**Background**

Small workshops put logos on pens, caps and buttons in batches too short for a powered machine. They need a hand-worked bench pad printer: a silicone pad lifts ink from an etched plate and lays it on the part. The ink sits in a sealed cup, held to the plate by its own magnets.

**Goals**

- 400 one-colour prints an hour, worked with one hand while the other loads parts.
- Prints land within 0.2 mm of each other.
- Pad stroke of at least 50 mm, adjustable.
- 150 N on the pad for no more than 120 N at the hand, anywhere in the stroke.
- Part and jig together up to 55 mm high. The part can be set 20 mm in both horizontal directions and turned 2.5° each way.
- A life of one million prints.

**Constraints**

- 400 machines a year, at a works cost of 1,100 euros.
- Bench space 550 mm wide, 330 mm deep and 620 mm high, with everything that moves. At most 35 kg. Bolted down with M8.
- No electricity or compressed air.
- No lasting damage from 300 N on the pad, or from a careless 250 N on the handle.
- Etched plates are 100 x 214 mm: solid, 10 mm thick, or 0.5 mm foils. Foils have a 4 mm register hole 6 mm from one end, 32 mm to one side or the other of the centre line, and two 5 mm screw holes 16 mm from that end, 41 mm each side.
- Cups have a ring 90 mm outside and 82 mm inside, and bodies of 90 to 96 mm. Dragging one takes up to 60 N.
- Pads take four screws on a 50 mm circle. Jigs use M10 square T-nuts in rows 60 mm apart.
- Dry indoor workshop; ink and solvent are wiped off daily.
- The maker is a small machine builder with its own turning, milling and assembly. Local firms cast, mould, extrude, grind, cut gears, weld, laser cut, fold, wind springs, plate, anodise and paint; catalogue parts come from dealers.

# The design

## What the hand, the pad and the cup ask for

A print is two presses and two sideways moves in 9 s, with one hand. So one grip must do both. There are three load cases:

- Printing: 150 N up on the pad, against the hand.
- Overload: 300 N on the pad.
- Careless pull: 250 N on the grip with the pad touching nothing, so that the guides take all of it.

A 90 mm ring that stays 4 mm inside both ends of a 214 mm plate can travel 214 - 90 - 8 = 116 mm. That sets the traverse.

## What moves, and what stands still

| Choice | Taken | Alternative, and why it loses |
|---|---|---|
| Inking | Plate fixed; cup and pad ride on one carriage | Plate slides front to back under a fixed cup: 214 + 116 = 330 mm, the whole depth allowed, before any frame |
| Press | Lever and roller | Rack and pinion of 20 mm radius: 50 mm of stroke turns the handle 143°, too far for a grip that also pushes sideways |
| Traverse guide | Two round rods between cheeks | Profile rail: needs a long milled seat on a welded frame |
| Upright | 8 mm plate with tube behind | Plain plate as stiff as plate and tube welded together: about 25 mm thick, some 9 kg more, which breaks the mass limit |
| Table height | Rack and pinion | M6 screw: 55 turns for 55 mm |

The pad is over the part when the cup covers the image, so the move to the left floods the image, and the move back scrapes the plate clean.

## Keeping the head from nodding

The frame is one weldment of S235: base, folded pedestal, end plates, upright and two cheeks. A casting would need patterns that 400 machines a year repay slowly.

The grip's middle is 172 mm in front of the rods and the pad 98 mm. In printing the two nearly cancel: 81 N x 172 mm = 13.9 Nm against 150 N x 98 mm = 14.7 Nm. The careless pull has no such help.

Beside its window the upright has 137 mm of 8 mm plate, with a second moment of 5,800 mm⁴. The 30 x 40 x 2 mm spine alone has 58,900 mm⁴, ten times as much. Two 60 x 40 mm braces run along behind the overhanging top.

## A carriage that does not jam

The hand pushes 172 mm in front of bushings whose centres are 82 mm apart. With plain bushes, friction would eat 2 x 0.15 x 172/82 = 63% of the push. Ball bushings avoid that, so the rods are hardened shafting, both of 25 mm, 73 mm apart.

The careless pull sets their size. Bushings for rods of 16 mm above and 12 mm below, with centres 92 mm apart, would reach an estimated 1.2 to 1.5 times their static rating. Those for 20 mm are rated only about 1.3 times as high as those for 16 mm, but those for 25 mm about 2.5 times. That brings the pull down to 1.5 x 92/82 / 2.5 = 0.67 of the rating, for 1.6 kg more.

A polyurethane buffer ends each stroke. The operator holds the carriage against it while pressing, so no latch is needed.

## Pressing straight down with a swinging lever

The roller sits 102 mm from the pivot and the grip about 255 mm. The ratio falls from 2.75 at the top to 2.37 at 60 mm. The roller moves about 13 mm along the floor of a stirrup under the bridge, which takes up its arc.

Two 12 mm posts, 62 mm apart, carry the pad. With 0.05 mm of play in their bushes the pad can turn by 0.05/62 rad either way, or 0.02 mm at 30 mm from its centre. It can also lean by 0.05/37 rad, or 0.18 mm at its plate at full stroke.

Two springs lift the head. Wire of 1.3 mm, 18 mm outside, with 18 coils would last an estimated million full strokes, half of what is needed, with no limit expected below about 49 mm. So the wire is 1.2 mm, 18.5 mm outside, with 20 coils. A full stroke swings its stress 1.2/1.3 x (16.7/17.3)² x 18/20 = 0.77 times as far, which is what 46 mm would do to the thicker wire. Its peak, at 145 mm of compression against 114 mm, is 0.77 x 145/114 = 0.98 times as high.

Each spring gives 0.20 N/mm. Fitted 85 mm shorter than free, they push with 34 N against an estimated 17 N of lifted weight. At full stroke they push with 58 N, so the hand needs (150 + 58 - 17)/2.37 = 81 N.

A screw with an acetal tip lands on the carriage and sets the stroke. It serves pick-up and print alike, so the table's height sets the squeeze on the part.

## Holding other people's tooling

The bed has a channel 100.3 mm wide. Two knobs push the plate endways against the top of the height rail. For foils there is a steel backing plate 9.5 mm thick, so foil and solid plate end at the same height, and the magnets have steel to pull on.

Four studs drive the cup. Each turns on a screw 1.5 mm off centre, which suits bodies of 90 to 96 mm.

The pad sits on two crossed dovetails, each with 8 mm of travel either way.

## Setting the part

The knee winds along a rack, 56.5 mm a turn, and a slit jaw clamps it. Above it are a saddle, a swivel plate and a table top with T-slots. M6 screws feed both slides; brass gibs take up their play.

## Materials and processes at 400 a year

| Pieces | Material | Process, and what it asks |
|---|---|---|
| Frame, pivot bracket, cup arm, yoke, clamp bar | S235 | Laser cut, folded or sawn, welded where joined, powder coated; few thicknesses, bends of at least one thickness inside |
| Lever, stirrup, angle bar | S355 | Laser cut, plated; stirrup folded, its track left bare |
| Bridge, keepers | S235 | Laser cut, zinc plated |
| Bed; backing plate; rack | S235; C45; C45 | Milled; ground on both faces; toothed |
| Rods, posts, lever sleeve | Hardened shafting, chromed as sold | Sawn, faced, tapped or drilled in the soft core |
| Carriage, pad shoe | 6061-T6 | Extruded; one section throughout |
| Other pad-holder and table slides, rail | 6061-T6 | Milled, anodised; dovetails open at the ends |
| Pad plate | 6061-T6 | Turned, anodised |
| Bushes, hub, pivot sleeve; pinion, gibs | Phosphor bronze; brass | Turned; toothed; sawn from strip |
| Spring seats, spacer, height knob, studs | 11SMnPb30 | Turned, zinc plated |
| Buffers, cushions; stop tip | Polyurethane; acetal | Cut from tube; turned |

Ball bushings, cam follower, knobs, grip, clamp lever and screws are bought. Springs are wound to order.

## Order of assembly

1. Bore the left cheek's rod seats and weld the frame. Ream the right cheek in line with those seats, then coat.
2. Fit rail, rack and knee, then bed, plate and clamp bar, then the rest of the table.
3. Press bushings and bushes into the carriage; add bracket, posts, cushions, beam, springs and bridge. Tighten the posts last, while they stand in their bushes.
4. Hold the head between the cheeks and push the rods in through the right one.
5. Fit lever, roller, depth stop, pad holder and yoke.

## Check against the brief

| Target | Verdict |
|---|---|
| 400 prints an hour | To be tested |
| 0.2 mm register | To be tested; with rods of 16 and 12 mm the head would give an estimated 0.15 mm at the pad for 100 N on the grip, and rods of 25 mm bend about a sixth as far or less; the buffers yield with the hand's push. If prints stray, the buffers need a hard stop beside them, and the posts longer bushes |
| Stroke 50 mm | Met: 60 mm |
| Hand force 120 N | Met: 81 N at full stroke, and 2 x 0.15 x (191 x 10 + 150 x 8)/37/2.37 = 11 N against friction in the post bushes, with roller and pad 10 and 8 mm off their line |
| Part 55 mm high; 20 mm; 2.5° | Met: 65 mm; 24 and 28 mm; 2.9° |
| One million prints | To be tested: a full stroke swings the springs' stress 0.77 times as far as in the thicker wire, under the 49/60 = 0.82 below which no limit is expected. Before release a pair must last two million full strokes, and so must post bushes, lever hub and stirrup track |
| 550 x 330 x 620 mm | Met: 483 x 288 x 558 mm, with grip, stop and table at their ends; 9 mm holes take the M8 bolts, and no power or air is used |
| 35 kg | Met: an estimated 31 kg |
| 250 N on the grip | Not fully shown: ball bushings reach an estimated 0.67 of their static rating with the pad free, but the stress in lever, roller stud and lugs has still to be worked out |
| 300 N on the pad | To be tested, above all the knee's clamp, whose grip must be worked out first |
| Plates, cups, pads, jigs | Met: 100.3 mm channel, studs for 90 to 96 mm, pad holes on a 50 mm circle, T-slots 60 mm apart; 60 N of drag puts 60 x 133/360 = 22 MPa on the cup arm. But a cup body wider than 95 mm must stand 3 mm clear of a foil, to pass over its screw heads; the buyer has yet to say whether his do |
| 1,100 euros | Not costed, which must be done before release; served by the welded frame, stock shafting, bought knobs and bushings, and no moulds or castings |
| Daily solvent | Not shown: powder coat and polyurethane must be tried in the buyer's thinners |

Some weak spots stay open, and the buyer hasn't yet been heard on the first three:

- The yoke must come off to change cup or plate.
- A foil is screwed down at one end only; the magnets hold the rest.
- The backing plate needs oil against rust, unless it is made of magnetic stainless steel.
- With the depth stop right out, the lever lands on the carriage at 66 mm. The stop tip must grow from 24 to 39 mm, to end the stroke at 60 mm.

design.py (build123d, millimetres) builds the pieces and their assembly, and ends with product, the parts list, where each made piece names the folder of its shop programs. Its other words: bodies: what moves as one, the first standing still; joins: how the copies of a body hold; joints: a tree, each at 0 in the pose drawn; after: joints that move first; holds_by: the pair that keeps a setting, or hand, or load; stops: copies that meet at the end of a range; loops: pins that close a linkage; couples: gears, screws, belts and cables; springs: their two ends; order: each copy with the way it comes from, and how far; show: about six seconds of the product at work; along: threaded on before the wire is fixed; carries: the load of its use; yearly: how many are made in a year; spec: the ratings, loads, sizes and flows of such a product; tolerances: datums, sizes and fits that matter, by piece. Part 1 of 2:

FILE: design.py
"""Manual sealed-cup pad printer. Pad, ink cup and etched foil are job tooling, and are not fitted."""
from math import acos, asin, atan2, cos, degrees, pi, radians, sin, sqrt, tan

from build123d import *


AXIS_Y = 82  # plate, pad, cup and table share this centre line
HEAVY, MEDIUM, LIGHT = 8, 6, 4  # steel plate
M3, M4, M5, M6, M8 = 3, 4, 5, 6, 8
CLEAR = {M3: 3.4, M4: 4.5, M5: 5.5, M6: 6.6, M8: 9}  # clearance holes
PITCH = {M3: 0.5, M4: 0.7, M5: 0.8, M6: 1, M8: 1.25}
NUT, THIN_NUT = {M6: (10, 5.2), M8: (13, 6.8)}, 3  # ISO 4032: across flats, high; ISO 4035 M6: high
CAP_HEAD = {M3: 5.5, M4: 7, M5: 8.5, M6: 10, M8: 13}  # ISO 4762
SUNK_HEAD = 2.24  # ISO 10642 head, per mm of thread
WASHER = {M6: (12, 6.4, 1.6), M8: (16, 8.4, 1.6)}  # ISO 7089: outside, bore, thick
RUN, TIGHT = 0.05, 0.06  # running play and interference, on the shaft; stock h6 shafting has its play in the bush
ROD_SET_L, GIB_SET_L = 6, 20  # ISO 4026 M4 set screws
SHIM = 0.5  # DIN 988 ring, picked from 0.1 to 1 to fill a welded gap

# Frame
BASE_LEFT, BASE_RIGHT, BASE_D, EAR = -90, 250, 225, 40
BENCH_HOLES = [(x, y) for x in (BASE_LEFT + 12, BASE_RIGHT - 12) for y in (16, BASE_D - 16)]  # for M8
PED_L, PED_D, PED_H, PED_Y = 225, 200, 170, 8
PED_LIP = 30  # bottom flange
DECK_Z, BACK_Y = HEAVY + PED_H, PED_Y + PED_D
DECK_HOLES, DECK_HOLE_D = [(x, PED_D - 16) for x in (25, 111, 161)], 6
SHOULDER_Z, TOP_Z, SHOULDER_R = 314, 429, 25
WINDOW_X, WINDOW_Z, WINDOW_W, WINDOW_R = 85, 207, 88, 15
WINDOW_H = 96
HATCH_X, HATCH_Z, HATCH_W, HATCH_H = 135, 90, 130, 110  # opens the back of the pedestal
BRACE_D, BRACE_WALL, BRACE_R = 40, 2, 4  # stock tube behind the upright, which keeps the head from nodding
SPINE_X, SPINE_W, SPINE_Z, SPINE_L = 20.5, 30, 20, 380
BRACE_Z, BRACE_H, LEFT_BRACE_L, RIGHT_BRACE_L = 365, 60, 140, 103
CHEEK_D, CHEEK_R = 48, 12
BUMPER_X, BUMPER_Z, BUMPER_D, BUMPER_H = -65, 367, 14, 6
BUMPER_FLOOR = 3

# Plate bed: two knobs push the backing plate against the top of the height rail
PLATE_L, PLATE_W, PLATE_T = 214, 100, 9.5  # takes stock 100 x 214 etched foils
BED_X, BED_L, BED_W, BED_T = 2, 220, 130, 10
CHANNEL_W, BED_FLOOR = PLATE_W + 0.3, 4
BED_HOLES = [(x, y) for x in (30, BED_L - 30) for y in (-30, 30)]
DECK_THREADS = [(BED_X + x, AXIS_Y - PED_Y + y) for x, y in BED_HOLES]
PLATE_Z = DECK_Z + BED_FLOOR
FOIL_SCREWS = [(16, y) for y in (-41, 41)]
PIN_HOLES, PIN_D, PIN_L, PIN_IN = [(6, y) for y in (-32, 32)], 4, 16, 6  # the register pin stands in the rear hole
PIN_BORE = PIN_D - 0.02  # undersize dowel reamer
BAR_L, BAR_Z, BAR_H, CLAMP_Y = 104, 162, 32, 38
BAR_SCREW_Z, CLAMP_Z = BAR_Z + 6, PLATE_Z + 5
BAR_HOLES = [(y, BAR_SCREW_Z - BAR_Z) for y in (-CLAMP_Y, CLAMP_Y)]
BAR_THREADS = [(y, CLAMP_Z - BAR_Z) for y in (-CLAMP_Y, CLAMP_Y)]
RIGHT_END_HOLES = [(y, BAR_SCREW_Z - HEAVY) for y in (-CLAMP_Y, CLAMP_Y)]

# Traverse
ROD_X, SPAN, ROD_Y = -133, 270, 180
ROD_SEAT, ROD_THREAD = 4, 18  # an M6 screw draws each rod into its seat in the left cheek; it passes through the right one
ROD_L = ROD_SEAT + SPAN + HEAVY
ROD_D, UPPER_Z, LOWER_Z = 25, 408, 335  # stock h6 shafting, 60 HRC and chromed as sold, for KH ball bushings
RODS = ((ROD_D, UPPER_Z), (ROD_D, LOWER_Z))
CHEEK_BORES = [(ROD_Y - BACK_Y, z - SHOULDER_Z, d) for d, z in RODS]
BUFFER_D, BUFFER_L, BUFFER_BORE = 40, 16, ROD_D - 0.5
BUSHING, BALL_PLAY = (35, 40), 0.03  # outside, length and play of KH2540, in K7 bores
CAR_X, CAR_L, CAR_Z, CAR_NOSE, CAR_T, BOSS_R = -3, 122, 385, 24, 35, 21
STEP_Y, STEP_W, STEP_H = 57, 8, 6
ROD_BORES = [(ROD_Y - AXIS_Y, z - CAR_Z, BUSHING[0]) for _, z in RODS]

# Ram: two posts between bridge and pad beam, lifted by springs
RAM_X, POST_PITCH, POST_D, STROKE = 52, 62, 12, 60
POSTS = (-POST_PITCH / 2, POST_PITCH / 2)
CAR_POSTS = [(RAM_X - CAR_X + x, 0) for x in POSTS]
POST_SEAT, POST_THREAD = 3, 16  # each post stands in a bored seat of the beam, and has M5 in each end
BUSH_FLANGE_D, BUSH_FLANGE_T = 24, 3
BUSH_D, BUSH_L = 18, CAR_T - 1
CUSHION_T, CUSHION_BORE = 6, POST_D - 0.5  # polyurethane of 70 Shore A ends the upstroke
SEAT_D, SEAT_T, SEAT_BORE = 26, 3, 12.5
SEAT_BOSS_D, SEAT_H = 15.7, 6  # centres the spring from inside
BEAM_Z, BRIDGE_Z = CAR_Z - CAR_T - BUSH_FLANGE_T - CUSHION_T, 484
POST_L = BRIDGE_Z - BEAM_Z + POST_SEAT
SPRING_D, SPRING_WIRE, SPRING_L = 18.5, 1.2, BRIDGE_Z - CAR_Z - SEAT_T
SPRING_COILS = 20
SPRING_FREE = 181
BRIDGE_L, BRIDGE_W, BRIDGE_R = 81, 30, 9
STIRRUP_L, STIRRUP_W, STIRRUP_T, STIRRUP_R = 42, 12, 3, 6  # its floor is the roller's track, bare and greased
STOP_Y, STOP_KNOB_Z, TIP_Z, TIP_D, TIP_L, TIP_R = 8, 505, 420, 16, 24, 4
TIP_THREAD = 16

# Lever and its bracket
BOX, BOX_R, BOX_Y, BOX_L, BOX_Z = 60, 6, 42, 78, 370
BOX_WALL = 4
BOX_X = CAR_X + CAR_L + BOX / 2
BOX_SCREWS, BOX_THREAD, ACCESS_D = (70, 108), 19, 15  # M8, reached through the outer wall
BOX_HOLES = [(y - BOX_Y, 0) for y in BOX_SCREWS]
CAR_THREADS = [(y - AXIS_Y, BOX_Z - CAR_Z) for y in BOX_SCREWS]
PIVOT_X, PIVOT_Z, LEVER_Y = 149, 426, 60
LUG_LEFT, LUG_TOP, LUG_FLAT, LUG_SIDE = 13, 19, 20, 21
LEVER_T, SLEEVE_D, SLEEVE_BORE = 12, 12, 8.2
HUB_L, HUB_D, HUB_SEAT_D, HUB_SEAT_L, OIL_D, OIL_AT = 30, 22, 18, LEVER_T + 0.5, 3, 17  # a long bronze hub takes the lever's twist
HUB_Y, HUB_PLAY = LEVER_Y - HUB_SEAT_L, 0.15
LEVER_SLEEVE_Y, LEVER_SLEEVE_L = HUB_Y - HUB_PLAY, HUB_L + 2 * HUB_PLAY
REAR_LUG_Y, REAR_LUG_DROP = LEVER_SLEEVE_Y + LEVER_SLEEVE_L + SHIM + MEDIUM, 7
LEVER_W, LEVER_ANGLE, LEVER_RISE, LEVER_REACH, LEVER_R, GRIP_BOSS_R, DRIVE_R = 13, 29, 69, 245, 40, 8, 102
EYE_R = 13
DRIVE = (-DRIVE_R * cos(radians(LEVER_ANGLE)), DRIVE_R * sin(radians(LEVER_ANGLE)))
GRIP = (-LEVER_REACH, LEVER_RISE)
GRIP_L, GRIP_D, GRIP_ROOT_D, GRIP_SINK = 80, 22, 18, 20
ROLLER_D, ROLLER_W, ROLLER_STUD, ROLLER_THREAD = 16, 11, 16, 8  # cam follower CF6
SPACER_D, SPACER_BORE, SPACER_L = 12, 6.1, 5
ROLLER_X, ROLLER_Y, ROLLER_Z = PIVOT_X + DRIVE[0], LEVER_Y + SPACER_L, PIVOT_Z + DRIVE[1]
STIRRUP_H = BRIDGE_Z - ROLLER_Z + ROLLER_D / 2 + STIRRUP_T

# Cup drive
ARM_X, ARM_Y, ARM_L, ARM_W, ARM_H = 221, 46, 66, 60, 109
ARM_Z = BOX_Z - BOX / 2
ARM_SLOT = 13  # sets the yoke's height
YOKE_X, YOKE_Z, YOKE_LEFT, YOKE_W, YOKE_BORE = 163, 223, 44, 94, 72
YOKE_RIGHT = ARM_X - 2 * MEDIUM - YOKE_X
YOKE_CHAMFER, YOKE_GAP, YOKE_GAP_D = 4, 46, 3
FLANGE_W, FLANGE_H, YOKE_SCREW_Z, YOKE_SCREWS = 48, 35, 243, (-16, 16)
FLANGE_HOLES = [(y, YOKE_SCREW_Z - YOKE_Z) for y in YOKE_SCREWS]
ARM_SLOTS = [(AXIS_Y - ARM_Y + y, YOKE_SCREW_Z - ARM_Z) for y in YOKE_SCREWS]
CUP_D, CUP_PLAY = 90, 0.5  # the four studs stand round a standard ink cup whose ring is 90 x 82
STUD_D, STUD_L, STUD_X = 12, 16, 35
STUD_OFFSET, STUD_SINK = 1.5, 6  # each stud turns on an off-centre M3 screw from below, to suit cup bodies of 90 to 96
STUD_Y = sqrt(((CUP_D + CUP_PLAY + STUD_D) / 2 + STUD_OFFSET) ** 2 - STUD_X**2)
STUDS = [(x, y) for x in (-STUD_X, STUD_X) for y in (-STUD_Y, STUD_Y)]

# Dovetails of 60 degrees: (width, depth)
FLANK = tan(radians(30))
DOVE_PLAY, DOVE_RELIEF = 0.08, 0.5
PAD_DOVE, TABLE_DOVE = (24, 6.5), (53, 7)
RAIL_DOVE = (90, 5)

# Both table slides have a brass gib: two set screws take up the play, and the lock bears between them
GIB_L, GIB_T, GIB_FOOT, GIB_ROOM, GIB_PLAY = 70, 4.5, 0.2, 5, 0.03
GIB_SCREWS, GIB_SCREW_Z, GIB_SEAT_Z = (-24, 24), 4.5, 2
GIB_SEATS = [(0, M6 + 1), *((y, M4 + 0.5) for y in GIB_SCREWS)]
GIB_NECK, GIB_BACK = TABLE_DOVE[0] / 2 - TABLE_DOVE[1] * FLANK + GIB_PLAY, GIB_T + GIB_SEAT_Z * FLANK
GIB_SEAT = GIB_NECK + GIB_BACK

# Pad holder
BEAM_L, BEAM_W, BEAM_T = 105, 40, 13
PAD_X, HOLDER, SLIDE_H, SHOE_H, PAD_LOCK_Z, PAD_LOCK_L = 44.5, 52, 18, 14, 4, 25
PAD_NOTCH, PAD_TRAVEL, NOTCH_R = 5.5, 8, 1.5  # each lock screw ends in a notch, whose ends stop the slide
BRASS_TIP_D, BRASS_TIP_L = 4, 1.5
PAD_NOTCH_L = 2 * PAD_TRAVEL + M5
BEAM_SINK_D, BEAM_FLOOR = 10, 9
SLIDE_Z = BEAM_Z - BEAM_T
SHOE_Z = SLIDE_Z - SLIDE_H
HOLLOW_X, HOLLOW_W, HOLLOW_H, HOLLOW_R = 16.5, 13, 8, 1
DISC_D, DISC_T, DISC_GAP = 63, 3, 3
DISC_BOSS_D, STEM_D, STEM_L, STEM_HOLE = 20, 10, 12, 13
STEM_FLAT, STEM_FLAT_W = 4, 5  # the screw bears on a sunk flat, which sets the pad's angle and keeps it from dropping
STEM_FLAT_Z = DISC_T + DISC_GAP + SHOE_H / 2
PAD_HOLE_R, PAD_HOLE_D = 25, 3.5  # four screws into the pad's backing

# Work table: knee (height), saddle (x), swivel plate (angle), top (y)
RAIL_Z, RAIL_H, RAIL_W, RAIL_T = 19, 169, 94, 7
RAIL_FOOT_HOLES = [(y, 11) for y in (-26, 26)]  # these heads stop the knee at the bottom
RAIL_SUNK_HOLES, SINK_D, SINK_H = [(y, 140) for y in (-12, 12)], 11, 4.2  # and these, partly sunk, at the top
LEFT_END_HOLES = [(y, RAIL_Z - HEAVY + z) for y, z in RAIL_FOOT_HOLES + RAIL_SUNK_HOLES]
KNEE_Z, KNEE_L, KNEE_W, KNEE_ROOT, KNEE_TIP, XLOCK_X = 94, 107, 100, 42, 20, -54
JAW_T, SLIT_W, SLIT_L, SLIT_END_D = 8, 2, 43, 8  # a clamp lever draws the slit rear jaw toward the solid front one
SLIT_END = (-SLIT_L, KNEE_W / 2 - JAW_T - SLIT_W / 2)
PINCH_X, PINCH_Z, PINCH_L, PINCH_THREAD = -15, -18, 25, 25  # M6
PINION_X, PINION_Z, WHEEL_D, WHEEL_T, WHEEL_CHAMFER, COLLAR_D, COLLAR_L = -15, -26, 21, 10, 0.8, 17, 10.5
MODULE, PINION_TEETH, PRESSURE, BACKLASH = 1, 18, radians(20), 0.1  # the knurled knob winds the knee along a rack
PINION_R, TOOTH_PITCH = MODULE * PINION_TEETH / 2, pi * MODULE
PINION_W, PINION_HUB_D, PINION_L = 8, 15, 16
SPINDLE_D, SPINDLE_L, SPINDLE_FLAT, SPINDLE_FLAT_W = 8, 62, 3.3, 6
WAVE_T, WAVE_GAP = 0.5, 0.7  # a DIN 137 wave washer, drawn flat, is squeezed under the knob, so that the freed table stays put
PINION_SCREW_Z = (PINION_W + PINION_L) / 2
SPINDLE_FLAT_Z = PINION_SCREW_Z - PINION_W / 2 - KNEE_W / 2 - WAVE_GAP
POCKET_W, POCKET_D, POCKET_TOP, POCKET_R = 18, 28, -11, 5  # the pinion goes in from below
POCKET_Y = PINION_W / 2 - PINION_L + POCKET_W / 2
RACK_W, RACK_H, RACK_Z, RACK_L, RACK_GAPS = 10, 6, 34, 118, range(-7, 24)  # gaps counted from the pinion's place
RACK_BACK = RAIL_T - PINION_X - PINION_R + MODULE - RACK_H
RACK_MESH, RACK_HOLES = KNEE_Z + PINION_Z - RACK_Z, [(0, 5), (0, RACK_L - 5)]
RACK_THREADS = [(x, RACK_Z - RAIL_Z + y) for x, y in RACK_HOLES]
RACK_SLOT_W, RACK_SLOT_L, RACK_WAY_W, RACK_WAY_D = RACK_W + 0.2, RACK_Z - RAIL_Z + RACK_L, 12, 7.5  # in rail and knee
TABLE_X, TABLE_W, TABLE_L, TABLE_T = -67, 104, 150, 20
TSLOT_X, TSLOT_MOUTH, TSLOT_LIP, TSLOT_W, TSLOT_H = 30, 12, 3.5, 20, 5.5  # for DIN 562 M10 square nuts
SWIVEL_LEFT, SWIVEL_RIGHT, SWIVEL_W, SWIVEL_T = 31.5, 46, 122, 18
SLEEVE_L, SWIVEL_SINK_D = 12.8, 18
SWIVEL_PLAY = 0.15  # under the washer, so that the screw tightens on the sleeve and leaves the plate free
SWIVEL_LAND = SLEEVE_L - SWIVEL_PLAY
SADDLE_LEFT, SADDLE_W, SADDLE_T = 45, 76, 13
SWIVEL_Z = KNEE_Z + SADDLE_T
TABLE_Z = SWIVEL_Z + SWIVEL_T
ANGLE_BAR_L, ANGLE_BAR_H, ANGLE_Y, ANGLE_Z = 126, 19, 55, 111
ANGLE_BAR_X, ANGLE_BAR_Z = TABLE_X - SADDLE_LEFT - HEAVY, ANGLE_Z - 4

# Each table slide carries a keeper, which holds an M6 feed knob between its hub and two jammed nuts
KEEPER_SCREWS, KEEPER_DROP, KEEPER_EDGE, KEEPER_R, KEEPER_BORE = (-12, 12), 22, 6, 8, 6.2  # M5
KEEPER_HOLES = [(x, KEEPER_DROP) for x in KEEPER_SCREWS]
X_FEED_Z, Y_FEED_Z, FEED_PLAY, KEEPER_THREAD = 80, 116, 0.1, 15
FEED_THREAD, X_TRAVEL, Y_TRAVEL = 37, 24, 20  # a feed ends on its nuts one way, and on an M4 stop screw in a slot the other
X_STOP, X_STOP_SINK, Y_STOP, Y_STOP_THREAD = (25, 14), (8, 4.5), (8, -69), 7.5  # in saddle and table
X_SLOT_W, Y_SLOT_W, STOP_SLOT_D = 6, 8, 5
X_SLOT_END = (TABLE_X + RAIL_T + X_STOP[0] - X_TRAVEL + (X_SLOT_W - M4) / 2, X_STOP[1])
Y_SLOT_END = (Y_STOP[0], Y_STOP[1] + Y_TRAVEL - (Y_SLOT_W - CAP_HEAD[M4]) / 2)
ANGLE_BAR_HOLES = [(y, X_FEED_Z + KEEPER_DROP - ANGLE_BAR_Z) for y in KEEPER_SCREWS]
ANGLE_BAR_THREADS = [(y, ANGLE_Z - ANGLE_BAR_Z) for y in (-ANGLE_Y, ANGLE_Y)]
SADDLE_THREADS = [(y, X_FEED_Z + KEEPER_DROP - KNEE_Z) for y in KEEPER_SCREWS]
TABLE_THREADS = [(x, Y_FEED_Z + KEEPER_DROP - TABLE_Z) for x in KEEPER_SCREWS]
CAP_D, CAP_L, CAP_FLOOR = 9, 6, 2  # caps on the two opposed angle screws, which push through the cap's floor

# Star knobs with M6 studs
KNOB_D, KNOB_H, KNOB_HUB_D, KNOB_HUB_H, KNOB_INSERT = 22, 13, 14, 4.5, 8
SHORT_STUD, TABLE_STUD, FEED_STUD, STOP_STUD = 25, 35, 45, 75

ON_BASE = (Align.CENTER, Align.CENTER, Align.MIN)
FROM_LEFT = (Align.MIN, Align.CENTER, Align.MIN)
IN_FRONT = (Align.CENTER, Align.MAX, Align.CENTER)


def dovetail(size, groove=False, gib=0):
    """The section of a dovetail or its groove, with the neck on the x axis. gib: the side, 1 or -1, that has room for one."""
    neck = size[0] / 2 - size[1] * FLANK + groove * (GIB_PLAY if gib else DOVE_PLAY)
    deep, left, right = size[1] + groove * DOVE_RELIEF, -neck - (gib < 0) * GIB_ROOM, neck + (gib > 0) * GIB_ROOM
    with BuildSketch() as section:
        Polygon((left, 0), (right, 0), (right + deep * FLANK, deep), (left - deep * FLANK, deep), align=None)
    return section.sketch


def notch(length, wall):
    """A notch along x, open toward -y, whose wall stands so far off the middle. Reliefs keep the wall flat to both ends."""
    with BuildSketch() as outline:
        with Locations((0, -wall - 10)):
            Rectangle(length, 20)
        with Locations((0, -wall - NOTCH_R)):
            SlotCenterToCenter(length, 2 * NOTCH_R)
    return outline.sketch


def strip(points, width, radius):
    """A band of even width along a line with rounded corners."""
    with BuildSketch() as band:
        with BuildLine():
            FilletPolyline(*points, radius=radius)
        trace(line_width=width)
    return band.sketch


def bore(plane, points, d, depth, tapped=False, pointed=False):
    """Holes into the work from a plane. A blind thread ends in the tap drill's hole and its point."""
    core, end = ((d - PITCH[d]) / 2, depth + 3.5 * PITCH[d]) if tapped else (d / 2, depth)
    with BuildPart() as drill:
        Cylinder(d / 2, depth, align=(Align.CENTER, Align.CENTER, Align.MAX))
        if tapped or pointed:
            with BuildSketch(Plane.XZ):
                Polygon((0, -end - core * 0.6), (core, -end), (core, 0), (0, 0), align=None)
            revolve()
    with Locations(plane), Locations(*points):
        add(drill.part, mode=Mode.SUBTRACT)


def facing(way, origin):
    """A plane through the origin that looks along an axis."""
    return Plane(origin, z_dir=way)


def make_base():
    with BuildPart() as base:
        with BuildSketch():
            with Locations((BASE_LEFT, 0)):
                Rectangle(BASE_RIGHT - BASE_LEFT, BASE_D, align=Align.MIN)
            with Locations((PED_L, EAR)):
                Rectangle(BASE_RIGHT - PED_L, BASE_D - 2 * EAR, align=Align.MIN, mode=Mode.SUBTRACT)
            fillet(vertices(), 1.5)
            with Locations(*BENCH_HOLES):
                Circle(CLEAR[M8] / 2, mode=Mode.SUBTRACT)
        extrude(amount=HEAVY)
    return base.part


def make_pedestal():
    mid = LIGHT / 2
    with BuildPart() as pedestal:
        with BuildSketch(Plane.YZ):
            add(strip([(PED_LIP, mid), (mid, mid), (mid, PED_H - mid), (PED_D, PED_H - mid)], LIGHT, 1.5 * LIGHT))
        extrude(amount=PED_L)
        deck = Plane.XY.offset(PED_H)
        bore(deck, DECK_HOLES, DECK_HOLE_D, LIGHT)
        bore(deck, DECK_THREADS, M4, LIGHT)
    return pedestal.part


def end_plate(holes, d):
    """The origin is on the centre line, on the base."""
    # Closes an end of the pedestal, inside its folds
    front, back, lip = PED_Y + LIGHT - AXIS_Y, BACK_Y - AXIS_Y, PED_Y + PED_LIP + 1 - AXIS_Y
    with BuildPart() as plate:
        with BuildSketch():
            Polygon((front, LIGHT), (lip, LIGHT), (lip, 0), (back, 0), (back, PED_H - LIGHT), (front, PED_H - LIGHT), align=None)
            fillet(vertices().group_by(Axis.X)[0], LIGHT + 1)
        extrude(amount=MEDIUM)
        with Locations(*holes):
            Hole(d / 2)
    return plate.part


def make_left_end():
    return end_plate(LEFT_END_HOLES, M6)


def make_right_end():
    return end_plate(RIGHT_END_HOLES, M5)

def make_upright():
    left, right = ROD_X - HEAVY, ROD_X + SPAN + HEAVY
    with BuildPart() as upright:
        with BuildSketch():
            Polygon((0, HEAVY), (PED_L, HEAVY), (PED_L, SHOULDER_Z), (right, SHOULDER_Z), (right, TOP_Z),
                    (left, TOP_Z), (left, SHOULDER_Z), (0, SHOULDER_Z), align=None)
            fillet([v for v in vertices().group_by(Axis.Y)[1] if v.X in (0, PED_L)], SHOULDER_R)
            with Locations((WINDOW_X, WINDOW_Z + WINDOW_H / 2)):
                RectangleRounded(WINDOW_W, WINDOW_H, WINDOW_R, mode=Mode.SUBTRACT)
            with Locations((HATCH_X, HATCH_Z)):
                RectangleRounded(HATCH_W, HATCH_H, WINDOW_R, mode=Mode.SUBTRACT)
        extrude(amount=HEAVY)
        with Locations((BUMPER_X, BUMPER_Z)):
            Hole(M4 / 2)
    return upright.part


def brace(width, length):
    with BuildPart() as hollow:
        with BuildSketch():
            RectangleRounded(width, BRACE_D, BRACE_R)
            RectangleRounded(width - 2 * BRACE_WALL, BRACE_D - 2 * BRACE_WALL, BRACE_R - BRACE_WALL, mode=Mode.SUBTRACT)
        extrude(amount=length)
    return hollow.part


def make_spine():
    return brace(SPINE_W, SPINE_L)


def make_left_brace():
    return brace(BRACE_H, LEFT_BRACE_L)


def make_right_brace():
    return brace(BRACE_H, RIGHT_BRACE_L)


def cheek_blank():
    with BuildPart() as blank:
        with BuildSketch():
            Rectangle(CHEEK_D, TOP_Z - SHOULDER_Z, align=(Align.MAX, Align.MIN))
            fillet(vertices().group_by(Axis.X)[0], CHEEK_R)
        extrude(amount=HEAVY)
    return blank.part


def make_cheek():
    with BuildPart() as cheek:
        add(cheek_blank())
        for x, y, d in CHEEK_BORES:
            with Locations((x, y, HEAVY)):
                CounterBoreHole(CLEAR[M6] / 2, d / 2, ROD_SEAT)
    return cheek.part


def make_right_cheek():
    with BuildPart() as cheek:
        add(cheek_blank())
        for x, y, d in CHEEK_BORES:
            bore(Plane.XY.offset(HEAVY), [(x, y)], d, HEAVY)
            bore(Plane.ZY.offset(CHEEK_D), [(HEAVY / 2, y)], M4, CHEEK_D + x)
    return cheek.part


def make_bed():
    with BuildPart() as bed:
        Box(BED_L, BED_W, BED_T, align=FROM_LEFT)
        with Locations((0, 0, BED_FLOOR)):
            Box(BED_L, CHANNEL_W, BED_T, align=FROM_LEFT, mode=Mode.SUBTRACT)
            with Locations(*BED_HOLES):
                CounterSinkHole(CLEAR[M4] / 2, SUNK_HEAD * M4 / 2, counter_sink_angle=90)
    return bed.part


def make_backing_plate():
    with BuildPart() as plate:
        Box(PLATE_L, PLATE_W, PLATE_T, align=FROM_LEFT)
        with Locations((0, 0, PLATE_T)):
            with Locations(*FOIL_SCREWS):
                Hole(M5 / 2)
            with Locations(*PIN_HOLES):
                Hole(PIN_BORE / 2)
    return plate.part


def make_clamp_bar():
    with BuildPart() as bar:
        with BuildSketch():
            RectangleRounded(BAR_L, BAR_H, 2, align=(Align.CENTER, Align.MIN))
        extrude(amount=MEDIUM)
        with Locations(*BAR_HOLES):
            Hole(CLEAR[M5] / 2)
        with Locations(*BAR_THREADS):
            Hole(M6 / 2)
    return bar.part


def shaft(d, length, thread, depth, ends=1):
    """A length of hardened shafting, tapped at its foot or at both ends."""
    with BuildPart() as rod:
        Cylinder(d / 2, length, align=ON_BASE)
        chamfer(edges().filter_by(GeomType.CIRCLE), 0.5)
        for end in (Plane.YX, Plane.XY.offset(length))[:ends]:
            bore(end, [(0, 0)], thread, depth, tapped=True)
    return rod.part


def make_rod():
    return shaft(ROD_D, ROD_L, M6, ROD_THREAD)


def make_post():
    return shaft(POST_D, POST_L, M5, POST_THREAD, ends=2)


def tube(d, inside, length, edge=0):
    with BuildPart() as ring:
        Cylinder(d / 2, length, align=ON_BASE)
        if edge:
            chamfer(edges().filter_by(GeomType.CIRCLE), edge)
        Hole(inside / 2)
    return ring.part


def make_buffer():
    return tube(BUFFER_D, BUFFER_BORE, BUFFER_L)


def make_cushion():
    return tube(BUSH_FLANGE_D, CUSHION_BORE, CUSHION_T)


def make_spring():
    return tube(SPRING_D, SPRING_D - 2 * SPRING_WIRE, SPRING_L)


def make_pivot_sleeve():
    return tube(SLEEVE_D - RUN, SLEEVE_BORE, SLEEVE_L, 0.3)


def make_lever_sleeve():
    return tube(SLEEVE_D, SLEEVE_BORE, LEVER_SLEEVE_L, 0.3)


def make_roller_spacer():
    return tube(SPACER_D, SPACER_BORE, SPACER_L, 0.3)


def carriage_section():
    (back, upper, _), (_, lower, _) = ROD_BORES
    with BuildSketch() as section:
        with BuildLine():
            FilletPolyline((back - BOSS_R, upper), (STEP_Y + STEP_W, STEP_H), (STEP_Y, STEP_H), (STEP_Y, 0), (-CAR_NOSE, 0),
                           (-CAR_NOSE, -CAR_T), (back - BOSS_R, -CAR_T), (back - BOSS_R, lower), radius=1.5)
            ThreePointArc((back - BOSS_R, lower), (back, lower - BOSS_R), (back + BOSS_R, lower))
            Line((back + BOSS_R, lower), (back + BOSS_R, upper))
            ThreePointArc((back + BOSS_R, upper), (back, upper + BOSS_R), (back - BOSS_R, upper))
        make_face()
    return section.sketch


def make_carriage():
    end = Plane.YZ.offset(CAR_L)
    with BuildPart() as carriage:
        with BuildSketch(Plane.YZ):
            add(carriage_section())
        extrude(amount=CAR_L)
        for y, z, d in ROD_BORES:
            bore(end, [(y, z)], d, CAR_L)
        bore(Plane.XY, CAR_POSTS, BUSH_D, CAR_T)
        bore(end, CAR_THREADS, M8, BOX_THREAD, tapped=True)
    return carriage.part


def make_post_bush():
    with BuildPart() as bush:
        Cylinder(BUSH_FLANGE_D / 2, BUSH_FLANGE_T, align=ON_BASE)
        Cylinder((BUSH_D + TIGHT) / 2, BUSH_FLANGE_T + BUSH_L, align=ON_BASE)
        chamfer([edges().sort_by(Axis.Z)[i] for i in (0, -1)], 0.5)
        with Locations(Plane.YX):
            CounterSinkHole((POST_D + RUN) / 2, POST_D / 2 + 0.5, counter_sink_angle=90)
    return bush.part


def make_spring_seat():
    with BuildPart() as seat:
        Cylinder(SEAT_D / 2, SEAT_T, align=ON_BASE)
        chamfer(edges().sort_by(Axis.Z)[-1], 0.5)
        Cylinder(SEAT_BOSS_D / 2, SEAT_H, align=ON_BASE)
        Hole(SEAT_BORE / 2)
    return seat.part


def make_bridge():
    with BuildPart() as bridge:
        with BuildSketch():
            RectangleRounded(BRIDGE_L, BRIDGE_W, BRIDGE_R)
        extrude(amount=MEDIUM)
        with Locations(*[(x, 0) for x in POSTS]):
            Hole(CLEAR[M5] / 2)
        with Locations((0, STOP_Y)):
            Hole(M6 / 2)
    return bridge.part


def make_stirrup():
    x, z = (STIRRUP_L - STIRRUP_T) / 2, STIRRUP_T / 2 - STIRRUP_H
    with BuildPart() as stirrup:
        with BuildSketch(Plane.XZ):
            add(strip([(-x, 0), (-x, z), (x, z), (x, 0)], STIRRUP_T, STIRRUP_R + STIRRUP_T / 2))
        extrude(amount=-STIRRUP_W)
    return stirrup.part


def make_stop_tip():
    with BuildPart() as tip:
        Cylinder(TIP_D / 2, TIP_L, align=ON_BASE)
        fillet(edges().sort_by(Axis.Z)[0], TIP_R)
        chamfer(edges().sort_by(Axis.Z)[-1], 1)
        bore(Plane.XY.offset(TIP_L), [(0, 0)], M6, TIP_THREAD, tapped=True)
    return tip.part


def make_pivot_box():
    with BuildPart() as box:
        with BuildSketch(Plane.XZ):
            RectangleRounded(BOX, BOX, BOX_R)
            RectangleRounded(BOX - 2 * BOX_WALL, BOX - 2 * BOX_WALL, BOX_R - BOX_WALL, mode=Mode.SUBTRACT)
        extrude(amount=-BOX_L)
        bore(Plane.YZ.offset(BOX / 2), BOX_HOLES, ACCESS_D, BOX_WALL)
        bore(Plane.YZ, BOX_HOLES, CLEAR[M8], BOX / 2)
    return box.part


def make_box_cap():
    with BuildPart() as cap:
        with BuildSketch():
            RectangleRounded(BOX, BOX, BOX_R)
        extrude(amount=LIGHT)
    return cap.part


def lug(drop):
    right, foot, top = BOX_X + BOX / 2 - PIVOT_X, BOX_Z + BOX / 2 - PIVOT_Z, LUG_TOP - drop
    with BuildPart() as ear:
        with BuildSketch():
            Polygon((-LUG_LEFT, foot), (right, foot), (right, foot + LUG_SIDE - drop), (LUG_FLAT - LUG_LEFT, top), (-LUG_LEFT, top), align=None)
            fillet(vertices().sort_by(Axis.Y)[2:], 2)
            Circle(SLEEVE_BORE / 2, mode=Mode.SUBTRACT)
        extrude(amount=MEDIUM)
    return ear.part


def make_lug():
    return lug(0)


def make_rear_lug():
    return lug(REAR_LUG_DROP)


def make_lever_hub():
    with BuildPart() as hub:
        Cylinder((HUB_SEAT_D + TIGHT) / 2, HUB_SEAT_L, align=ON_BASE)
        with Locations((0, 0, HUB_SEAT_L)):
            Cylinder(HUB_D / 2, HUB_L - HUB_SEAT_L, align=ON_BASE)
        chamfer([edges().sort_by(Axis.Z)[i] for i in (0, -1)], 0.5)
        Hole((SLEEVE_D + RUN) / 2)
        bore(Plane.XZ.offset(HUB_D / 2), [(0, OIL_AT)], OIL_D, HUB_D / 2)
    return hub.part


def make_lever():
    with BuildPart() as lever:
        with BuildSketch():
            add(strip([(0, 0), (-LEVER_RISE / tan(radians(LEVER_ANGLE)), LEVER_RISE), GRIP], LEVER_W, LEVER_R))
            Circle(EYE_R)
            with Locations(GRIP):
                Circle(GRIP_BOSS_R)
        extrude(amount=LEVER_T)
        for at, d in (((0, 0), HUB_SEAT_D), (DRIVE, M6), (GRIP, M8)):
            with Locations(at):
                Hole(d / 2)
    return lever.part


def make_cup_arm():
    mid = MEDIUM / 2
    with BuildPart() as arm:
        with BuildSketch(Plane.XZ):
            add(strip([(-ARM_L, -mid), (-mid, -mid), (-mid, -ARM_H)], MEDIUM, 1.5 * MEDIUM))
        extrude(amount=-ARM_W)
        with BuildSketch(Plane.YZ):
            with Locations(*ARM_SLOTS):
                SlotOverall(ARM_SLOT, CLEAR[M6], rotation=90)
        extrude(amount=-MEDIUM, mode=Mode.SUBTRACT)
    return arm.part


def make_yoke():
    with BuildPart() as yoke:
        with BuildSketch():
            with Locations((-YOKE_LEFT, 0)):
                Rectangle(YOKE_LEFT + YOKE_RIGHT, YOKE_W, align=(Align.MIN, Align.CENTER))
            chamfer(vertices().group_by(Axis.X)[0], YOKE_CHAMFER)
            for turn in (0, 180):
                with Locations(Rot(Z=turn) * Pos(0, (YOKE_GAP_D - YOKE_W) / 2)):
                    Trapezoid(YOKE_GAP, YOKE_GAP_D, 45, mode=Mode.SUBTRACT)
            Circle(YOKE_BORE / 2, mode=Mode.SUBTRACT)
        extrude(amount=MEDIUM)
        with Locations(*STUDS):
            Hole(M3 / 2)
    return yoke.part


def make_yoke_flange():
    with BuildPart() as flange:
        with BuildSketch():
            Rectangle(FLANGE_W, FLANGE_H, align=(Align.CENTER, Align.MIN))
            fillet(vertices().group_by(Axis.Y)[-1], 1.5)
        extrude(amount=MEDIUM)
        with Locations(*FLANGE_HOLES):
            Hole(M6 / 2)
    return flange.part


def make_yoke_stud():
    with BuildPart() as stud:
        Cylinder(STUD_D / 2, STUD_L, align=ON_BASE)
        chamfer(edges().sort_by(Axis.Z)[0], 1)
        with Locations(facing((0, 0, -1), (STUD_OFFSET, 0, 0))):
            CounterBoreHole(CLEAR[M3] / 2, STUD_SINK / 2, STUD_SINK)
    return stud.part


def make_pad_beam():
    with BuildPart() as beam:
        Box(BEAM_L, BEAM_W, BEAM_T, align=ON_BASE)
        with BuildSketch(Plane.YZ):
            add(dovetail(PAD_DOVE), rotation=180)
        extrude(amount=BEAM_L / 2, both=True)
        with BuildSketch(Plane((PAD_X - RAM_X, 0, 0))):
            add(notch(PAD_NOTCH_L, PAD_NOTCH))
        extrude(amount=-PAD_DOVE[1], mode=Mode.SUBTRACT)
        with Locations(*[facing((0, 0, -1), (x, 0, -PAD_DOVE[1])) for x in POSTS]):
            CounterBoreHole(CLEAR[M5] / 2, BEAM_SINK_D / 2, PAD_DOVE[1] + BEAM_T - BEAM_FLOOR)
        bore(Plane.XY.offset(BEAM_T), [(x, 0) for x in POSTS], POST_D, POST_SEAT)
    return beam.part


def make_pad_slide():
    with BuildPart() as slide:
        Box(HOLDER, HOLDER, SLIDE_H, align=ON_BASE)
        with BuildSketch(Plane.YZ.shift_origin((0, 0, SLIDE_H))):
            add(dovetail(PAD_DOVE, groove=True), rotation=180)
        extrude(amount=HOLDER, both=True, mode=Mode.SUBTRACT)
        with BuildSketch(Plane.XZ):
            add(dovetail(PAD_DOVE, groove=True))
        extrude(amount=HOLDER, both=True, mode=Mode.SUBTRACT)
        bore(Plane.XZ.offset(HOLDER / 2), [(0, SLIDE_H - PAD_LOCK_Z)], M5, HOLDER / 2 - PAD_NOTCH)
        bore(Plane.ZY.offset(HOLDER / 2), [(PAD_LOCK_Z, 0)], M5, HOLDER / 2 - PAD_NOTCH)
    return slide.part


def shoe_section():
    with BuildSketch() as section:
        RectangleRounded(HOLDER, SHOE_H, 0.5, align=(Align.CENTER, Align.MAX))
        with Locations((-HOLLOW_X, -SHOE_H / 2), (HOLLOW_X, -SHOE_H / 2)):
            RectangleRounded(HOLLOW_W, HOLLOW_H, HOLLOW_R, mode=Mode.SUBTRACT)
    return section.sketch


def make_pad_shoe():
    with BuildPart() as shoe:
        with BuildSketch(Plane.XZ):
            add([shoe_section(), dovetail(PAD_DOVE)])
        extrude(amount=HOLDER / 2, both=True)
        with BuildSketch():
            add(notch(PAD_NOTCH_L, PAD_NOTCH), rotation=-90)
        extrude(amount=PAD_DOVE[1], mode=Mode.SUBTRACT)
        bore(Plane.YX.offset(SHOE_H), [(0, 0)], STEM_D, STEM_HOLE, pointed=True)
        bore(Plane.XZ.offset(HOLDER / 2), [(0, -SHOE_H / 2)], M5, HOLDER / 2)
    return shoe.part


def make_pad_plate():
    with BuildPart() as plate:
        Cylinder(DISC_D / 2, DISC_T, align=ON_BASE)
        Cylinder(DISC_BOSS_D / 2, DISC_T + DISC_GAP, align=ON_BASE)
        Cylinder((STEM_D - RUN) / 2, DISC_T + DISC_GAP + STEM_L, align=ON_BASE)
        chamfer(edges().sort_by(Axis.Z)[-1], 0.5)
        with Locations((0, -STEM_FLAT, STEM_FLAT_Z)):
            Box(STEM_D, STEM_D, STEM_FLAT_W, align=IN_FRONT, mode=Mode.SUBTRACT)
        with PolarLocations(PAD_HOLE_R, 4, 45):
            Hole(PAD_HOLE_D / 2)
    return plate.part


def make_height_rail():
    """Lies on its back, with y up the pedestal."""
    with BuildPart() as rail:
        Box(RAIL_W, RAIL_H, RAIL_T, align=(Align.CENTER, Align.MIN, Align.MIN))
        with BuildSketch(Plane.XZ.shift_origin((0, 0, RAIL_T))):
            add(dovetail(RAIL_DOVE))
        extrude(amount=-RAIL_H)
        with Locations((0, 0, RAIL_T + RAIL_DOVE[1])):
            with Locations(*RAIL_FOOT_HOLES):
                Hole(CLEAR[M6] / 2)
            with Locations(*RAIL_SUNK_HOLES):
                CounterBoreHole(CLEAR[M6] / 2, SINK_D / 2, SINK_H)
        with BuildSketch(Plane.XY.offset(RACK_BACK)):
            SlotCenterToCenter(2 * RACK_SLOT_L, RACK_SLOT_W, rotation=90)
        extrude(amount=RACK_H, mode=Mode.SUBTRACT)
        bore(Plane.XY.offset(RACK_BACK), RACK_THREADS, M3, RACK_BACK)
    return rail.part


def make_rack():
    """Lies as the rail does."""
    mouth = TOOTH_PITCH / 2 + 2 * MODULE * tan(PRESSURE)
    with BuildPart() as rack:
        Box(RACK_W, RACK_L, RACK_H, align=(Align.CENTER, Align.MIN, Align.MIN))
        with BuildSketch(Plane.YZ):
            with Locations(*[(RACK_MESH + k * TOOTH_PITCH, RACK_H) for k in RACK_GAPS]):
                Trapezoid(mouth, 2.25 * MODULE, 90 - degrees(PRESSURE), rotation=180, align=(Align.CENTER, Align.MIN))
        extrude(amount=RACK_W / 2, both=True, mode=Mode.SUBTRACT)
        with Locations(*[(x, y, RACK_H) for x, y in RACK_HOLES]):
            CounterSinkHole(CLEAR[M3] / 2, SUNK_HEAD * M3 / 2, counter_sink_angle=90)
    return rack.part


def pinion_tooth():
    """An involute tooth that points along x."""
    base = PINION_R * cos(PRESSURE)
    at_base = (TOOTH_PITCH / 2 - BACKLASH) / (2 * PINION_R) + tan(PRESSURE) - PRESSURE
    turns = [(r, at_base - tan(acos(base / r)) + acos(base / r)) for r in (base, PINION_R, PINION_R + MODULE)]
    flank = [(r * cos(turn), r * sin(turn)) for r, turn in turns]
    with BuildSketch() as tooth:
        with BuildLine():
            Line((0, 0), flank[0])
            ThreePointArc(*flank)
            mirror(about=Plane.XZ)
            RadiusArc(flank[-1], (flank[-1][0], -flank[-1][1]), PINION_R + MODULE)
        make_face()
    return tooth.sketch

def make_pinion():
    with BuildPart() as pinion:
        with BuildSketch():
            Circle(PINION_R - 1.25 * MODULE)
            with PolarLocations(0, PINION_TEETH):
                add(pinion_tooth())
        extrude(amount=PINION_W)
        Cylinder(PINION_HUB_D / 2, PINION_L, align=ON_BASE)
        Hole(SPINDLE_D / 2)
        bore(Plane.XZ.offset(PINION_HUB_D / 2), [(0, PINION_SCREW_Z)], M4, PINION_HUB_D / 2)
    return pinion.part


def make_knee():
    """The origin is the middle of the top edge at the rail."""
    front, rear = Plane.XZ.offset(KNEE_W / 2), facing((0, 1, 0), (PINCH_X, KNEE_W / 2, PINCH_Z))
    with BuildPart() as knee:
        with BuildSketch(Plane.XZ):
            Polygon((0, 0), (-KNEE_L, 0), (-KNEE_L, -KNEE_TIP), (0, -KNEE_ROOT), align=None)
        extrude(amount=KNEE_W / 2, both=True)
        with BuildSketch(Plane.YZ):
            add(dovetail(TABLE_DOVE, groove=True, gib=1), rotation=180)
        extrude(amount=-KNEE_L, mode=Mode.SUBTRACT)
        with BuildSketch():
            add(dovetail(RAIL_DOVE, groove=True), rotation=90)
            Rectangle(RACK_WAY_D, RACK_WAY_W, align=(Align.MAX, Align.CENTER))
            with Locations(SLIT_END):
                Rectangle(SLIT_L - RAIL_DOVE[1], SLIT_W, align=(Align.MIN, Align.CENTER))
                Circle(SLIT_END_D / 2)
        extrude(amount=-KNEE_ROOT, mode=Mode.SUBTRACT)
        with BuildSketch(Plane.YZ):
            with Locations((POCKET_Y, POCKET_TOP)):
                RectangleRounded(POCKET_W, KNEE_ROOT, POCKET_R, align=(Align.CENTER, Align.MAX))
        extrude(amount=-POCKET_D, mode=Mode.SUBTRACT)
        with BuildSketch(Plane.XY.offset(-TABLE_DOVE[1] - DOVE_RELIEF)):
            with Locations(X_SLOT_END):
                SlotCenterPoint((X_TRAVEL / 2, 0), (0, 0), X_SLOT_W)
        extrude(amount=-STOP_SLOT_D, mode=Mode.SUBTRACT)
        bore(rear, [(0, 0)], M6, PINCH_THREAD, tapped=True)
        bore(rear, [(0, 0)], CLEAR[M6], JAW_T)
        bore(front, [(PINION_X, PINION_Z)], SPINDLE_D, SPINDLE_L + 1.5, pointed=True)
        bore(front, [(XLOCK_X, -GIB_SCREW_Z)], M6, KNEE_W / 2 - GIB_SEAT)
        bore(front, [(XLOCK_X + x, -GIB_SCREW_Z) for x in GIB_SCREWS], M4, KNEE_W / 2 - GIB_SEAT)
        bore(Plane.ZY.offset(KNEE_L), [(X_FEED_Z - KNEE_Z, 0)], M6, FEED_THREAD, tapped=True)
    return knee.part


def make_height_knob():
    with BuildPart() as knob:
        with Locations((0, 0, COLLAR_L)):
            Cylinder(WHEEL_D / 2, WHEEL_T, align=ON_BASE)
        chamfer(edges().filter_by(GeomType.CIRCLE), WHEEL_CHAMFER)
        Cylinder(COLLAR_D / 2, COLLAR_L, align=ON_BASE)
        with Locations((0, 0, -SPINDLE_L)):
            Cylinder((SPINDLE_D - RUN) / 2, SPINDLE_L, align=ON_BASE)
        chamfer(edges().sort_by(Axis.Z)[0], 0.5)
        with Locations((0, -SPINDLE_FLAT, SPINDLE_FLAT_Z)):
            Box(SPINDLE_D, SPINDLE_D, SPINDLE_FLAT_W, align=IN_FRONT, mode=Mode.SUBTRACT)
    return knob.part


def gib_section():
    return [(-z * FLANK - back, z) for z, back in ((GIB_FOOT, 0), (TABLE_DOVE[1], 0), (TABLE_DOVE[1], GIB_T), (GIB_FOOT, GIB_T))]


def make_gib():
    """The origin is at the neck of the groove. The screws sit in square seats, which also keep it from creeping."""
    with BuildPart() as gib:
        with BuildSketch(Plane.XZ):
            Polygon(*gib_section(), align=None)
        extrude(amount=GIB_L / 2, both=True)
        for y, width in GIB_SEATS:
            with Locations((-GIB_BACK, y)):
                Box(GIB_T, width, TABLE_DOVE[1], align=(Align.MAX, Align.CENTER, Align.MIN), mode=Mode.SUBTRACT)
    return gib.part


def make_saddle():
    length = SADDLE_LEFT + SWIVEL_RIGHT
    with BuildPart() as saddle:
        with BuildSketch(Plane.YZ.offset(-SADDLE_LEFT)):
            Rectangle(SADDLE_W, SADDLE_T, align=(Align.CENTER, Align.MIN))
            add(dovetail(TABLE_DOVE), rotation=180)
        extrude(amount=length)
        Hole(M8 / 2)
        with Locations((*X_STOP, SADDLE_T)):
            CounterBoreHole(M4 / 2, X_STOP_SINK[0] / 2, X_STOP_SINK[1])
        bore(Plane.ZY.offset(SADDLE_LEFT), [(z, y) for y, z in SADDLE_THREADS], M5, KEEPER_THREAD, tapped=True)
    return saddle.part


def make_keeper():
    """The origin is on the feed screw's axis."""
    side, top, low = KEEPER_SCREWS[1] + KEEPER_EDGE, KEEPER_DROP + KEEPER_EDGE, KEEPER_DROP - KEEPER_EDGE
    with BuildPart() as keeper:
        with BuildSketch():
            Polygon((-KEEPER_R, -KEEPER_R), (KEEPER_R, -KEEPER_R), (side, low), (side, top), (-side, top), (-side, low), align=None)
            fillet(vertices(), KEEPER_EDGE)
        extrude(amount=LIGHT)
        Hole(KEEPER_BORE / 2)
        with Locations(*KEEPER_HOLES):
            Hole(CLEAR[M5] / 2)
    return keeper.part


def make_angle_bar():
    with BuildPart() as bar:
        with BuildSketch():
            RectangleRounded(ANGLE_BAR_L, ANGLE_BAR_H, 1.5)
        extrude(amount=HEAVY)
        with Locations(*ANGLE_BAR_HOLES):
            Hole(CLEAR[M5] / 2)
        with Locations(*ANGLE_BAR_THREADS):
            Hole(M6 / 2)
    return bar.part


def make_swivel_plate():
    with BuildPart() as plate:
        with Locations((-SWIVEL_LEFT, 0)):
            Box(SWIVEL_LEFT + SWIVEL_RIGHT, SWIVEL_W, SWIVEL_T, align=FROM_LEFT)
        with BuildSketch(Plane.XZ.shift_origin((0, 0, SWIVEL_T))):
            add(dovetail(TABLE_DOVE))
        extrude(amount=SWIVEL_W / 2, both=True)
        with BuildSketch(Plane.XY.offset(SWIVEL_T + TABLE_DOVE[1])):
            with Locations(Y_SLOT_END):
                SlotCenterPoint((0, -Y_TRAVEL / 2), (0, 0), Y_SLOT_W)
        extrude(amount=-STOP_SLOT_D, mode=Mode.SUBTRACT)
        bore(Plane.ZX.offset(SWIVEL_W / 2), [(Y_FEED_Z - SWIVEL_Z, 0)], M6, FEED_THREAD, tapped=True)
        with Locations((0, 0, SWIVEL_T + TABLE_DOVE[1])):
            CounterBoreHole(SLEEVE_D / 2, SWIVEL_SINK_D / 2, SWIVEL_T + TABLE_DOVE[1] - SWIVEL_LAND)
    return plate.part


def make_table_top():
    hanging = (Align.CENTER, Align.MAX)
    with BuildPart() as table:
        with BuildSketch(Plane.XZ):
            Rectangle(TABLE_W, TABLE_T, align=(Align.CENTER, Align.MIN))
            add(dovetail(TABLE_DOVE, groove=True, gib=-1), mode=Mode.SUBTRACT)
            with Locations((-TSLOT_X, TABLE_T), (TSLOT_X, TABLE_T)):
                Rectangle(TSLOT_MOUTH, TSLOT_LIP, align=hanging, mode=Mode.SUBTRACT)
                with Locations((0, -TSLOT_LIP)):
                    Rectangle(TSLOT_W, TSLOT_H, align=hanging, mode=Mode.SUBTRACT)
        extrude(amount=TABLE_L / 2, both=True)
        left = Plane.ZY.offset(TABLE_W / 2)
        bore(left, [(GIB_SCREW_Z, 0)], M6, TABLE_W / 2 - GIB_SEAT)
        bore(left, [(GIB_SCREW_Z, y) for y in GIB_SCREWS], M4, TABLE_W / 2 - GIB_SEAT)
        bore(Plane.ZX.offset(TABLE_L / 2), [(z, x) for x, z in TABLE_THREADS], M5, KEEPER_THREAD, tapped=True)
        bore(facing((0, 0, -1), (*Y_STOP, TABLE_DOVE[1] + DOVE_RELIEF)), [(0, 0)], M4, Y_STOP_THREAD, tapped=True)
    return table.part


# Bought parts
def make_star_knob():
    with BuildPart() as knob:
        with BuildSketch(Plane.XZ):
            Polygon((0, 0), (KNOB_HUB_D / 2, 0), (KNOB_HUB_D / 2 + 0.5, KNOB_HUB_H), (KNOB_D / 2, KNOB_HUB_H),
                    (KNOB_D / 2, KNOB_H), (0, KNOB_H), align=None)
            for corner, r in zip(vertices().group_by(Axis.X)[-1].sort_by(Axis.Y), (2, 5)):
                fillet(corner, r)
        revolve()
        with PolarLocations(KNOB_D / 2 + 1.9, 8):
            Hole(2.8)
        Cylinder(M6 / 2, KNOB_INSERT, align=ON_BASE, mode=Mode.SUBTRACT)
    return knob.part


def knob_stud(length):
    with BuildPart() as stud:
        with Locations((0, 0, -length)):
            Cylinder(M6 / 2, length + KNOB_INSERT, align=ON_BASE)
        chamfer(edges().sort_by(Axis.Z)[0], 0.6)
    return stud.part


def make_clamp_lever():
    """Adjustable hand lever 45: the handle, which points along y, lifts to take a new angle on its stud."""
    with BuildPart() as handle:
        with BuildSketch(Plane.YZ):
            Polygon((0, 13), (45, 31), (43, 35), (0, 23), align=None)
            fillet(vertices().sort_by(Axis.X)[2:], 1.5)
        extrude(amount=4, both=True)
        Cylinder(13 / 2, 24.5, align=ON_BASE)
        Cylinder(M6 / 2, KNOB_INSERT, align=ON_BASE, mode=Mode.SUBTRACT)
    return handle.part


def make_grip():
    with BuildPart() as grip:
        Cone(GRIP_ROOT_D / 2, GRIP_D / 2, GRIP_L, align=ON_BASE)
        fillet(edges().sort_by(Axis.Z)[-1], 2.5)
        with Locations((0, 0, GRIP_L)):
            CounterBoreHole(8.2 / 2, 13.5 / 2, GRIP_SINK)
    return grip.part


def cup(d, height, inside, floor, hole=0):
    """A bumper or a cap: a round pot, open upward."""
    with BuildPart() as pot:
        Cylinder(d / 2, height, align=ON_BASE)
        fillet(edges().sort_by(Axis.Z)[-1], 0.8)
        bore(Plane.XY.offset(height), [(0, 0)], inside, height - floor)
        if hole:
            Hole(hole / 2)
    return pot.part


def make_roller_stud():
    with BuildPart() as stud:
        Cylinder(11 / 2, ROLLER_W + 1.2, align=ON_BASE)
        with Locations((0, 0, 0.6)):
            add(tube(ROLLER_D, 8, ROLLER_W), mode=Mode.SUBTRACT)
        Cylinder(M6 / 2, ROLLER_STUD, align=(Align.CENTER, Align.CENTER, Align.MAX))
    return stud.part


def screw(d, length, head):
    """ISO 4762 (cap), ISO 7380 (button) or ISO 10642 (sunk), with its hexagon socket."""
    r, tip = d / 2, min(0.6, 0.12 * d)
    if head == "cap":
        rim, top, key = CAP_HEAD[d] / 2, d, {M3: 2.5, M4: 3, M5: 4, M6: 5, M8: 6}[d]
    elif head == "button":
        rim, top, key = {M4: 3.8, M5: 4.75, M6: 5.25, M8: 7}[d], 0.55 * d, {M4: 2.5, M5: 3, M6: 4, M8: 5}[d]
    else:
        rim, top, key = SUNK_HEAD * r, 0, {M3: 2, M4: 2.5}[d]
    with BuildPart() as bolt:
        with BuildSketch(Plane.XZ):
            with BuildLine():
                neck = (r, r - rim if head == "sunk" else 0)
                Polyline((0, top), (0, -length), (r - tip, -length), (r, tip - length), neck, (rim, 0))
                if head == "cap":
                    Polyline((rim, 0), (rim, 0.9 * top), (rim - 0.1 * top, top), (0, top))
                elif head == "button":
                    RadiusArc((rim, 0), (0.62 * key, top), -rim)
                    Line((0.62 * key, top), (0, top))
                else:
                    Line((rim, 0), (0, 0))
            make_face()
        revolve()
        with BuildSketch(Plane.XY.offset(top)):
            RegularPolygon(key / 2, 6, major_radius=False)
        extrude(amount=-0.4 * d, mode=Mode.SUBTRACT)
    return bolt.part


def set_screw(length):
    """ISO 4026 M4, with a flat point."""
    with BuildPart() as grub:
        Cylinder(M4 / 2, length, align=(Align.CENTER, Align.CENTER, Align.MAX))
        chamfer(edges().sort_by(Axis.Z)[0], 0.48)
        with BuildSketch():
            RegularPolygon(1, 6, major_radius=False)
        extrude(amount=-1.5, mode=Mode.SUBTRACT)
    return grub.part


def make_pad_screw_tip():
    with BuildPart() as tip:
        with Locations((0, 0, -PAD_LOCK_L)):
            Cylinder(BRASS_TIP_D / 2, BRASS_TIP_L, align=ON_BASE)
    return tip.part


def nut(d, thin=False):
    flats, height = NUT[d][0], THIN_NUT if thin else NUT[d][1]
    with BuildPart() as hexagon:
        Cylinder(flats * 0.58, height, align=ON_BASE)
        chamfer(edges().filter_by(GeomType.CIRCLE), flats * 0.08)
        with BuildSketch():
            RegularPolygon(flats / 2, 6, major_radius=False)
        extrude(amount=height, mode=Mode.INTERSECT)
        Hole(d / 2)
    return hexagon.part


def make_pivot_nut():
    """ISO 7040, with a nylon insert."""
    with BuildPart() as locking:
        add(nut(M8))
        with Locations((0, 0, NUT[M8][1])):
            Cone(12.2 / 2, 10.4 / 2, 2.4, align=ON_BASE)
        Hole(M8 / 2)
    return locking.part


def make_register_pin():
    with BuildPart() as pin:
        Cylinder(PIN_D / 2, PIN_L, align=ON_BASE)
        chamfer(edges().filter_by(GeomType.CIRCLE), 0.4)
    return pin.part


# The way in which a piece's z axis points
FRONT, BACK, DOWN = Rot(X=90), Rot(X=-90), Rot(X=180)
RIGHT, LEFT = Plane.YZ.location, Rot(Z=180) * Plane.YZ.location

# Where the heads of the hand screws sit when they are tight
CLAMP_AT = [(PLATE_L + SHORT_STUD, AXIS_Y + y, CLAMP_Z) for y in (-CLAMP_Y, CLAMP_Y)]
XLOCK_AT = (XLOCK_X - RAIL_T, AXIS_Y - GIB_SEAT - SHORT_STUD, KNEE_Z - GIB_SCREW_Z)
YLOCK_AT = (TABLE_X - GIB_SEAT - TABLE_STUD, AXIS_Y, TABLE_Z + GIB_SCREW_Z)
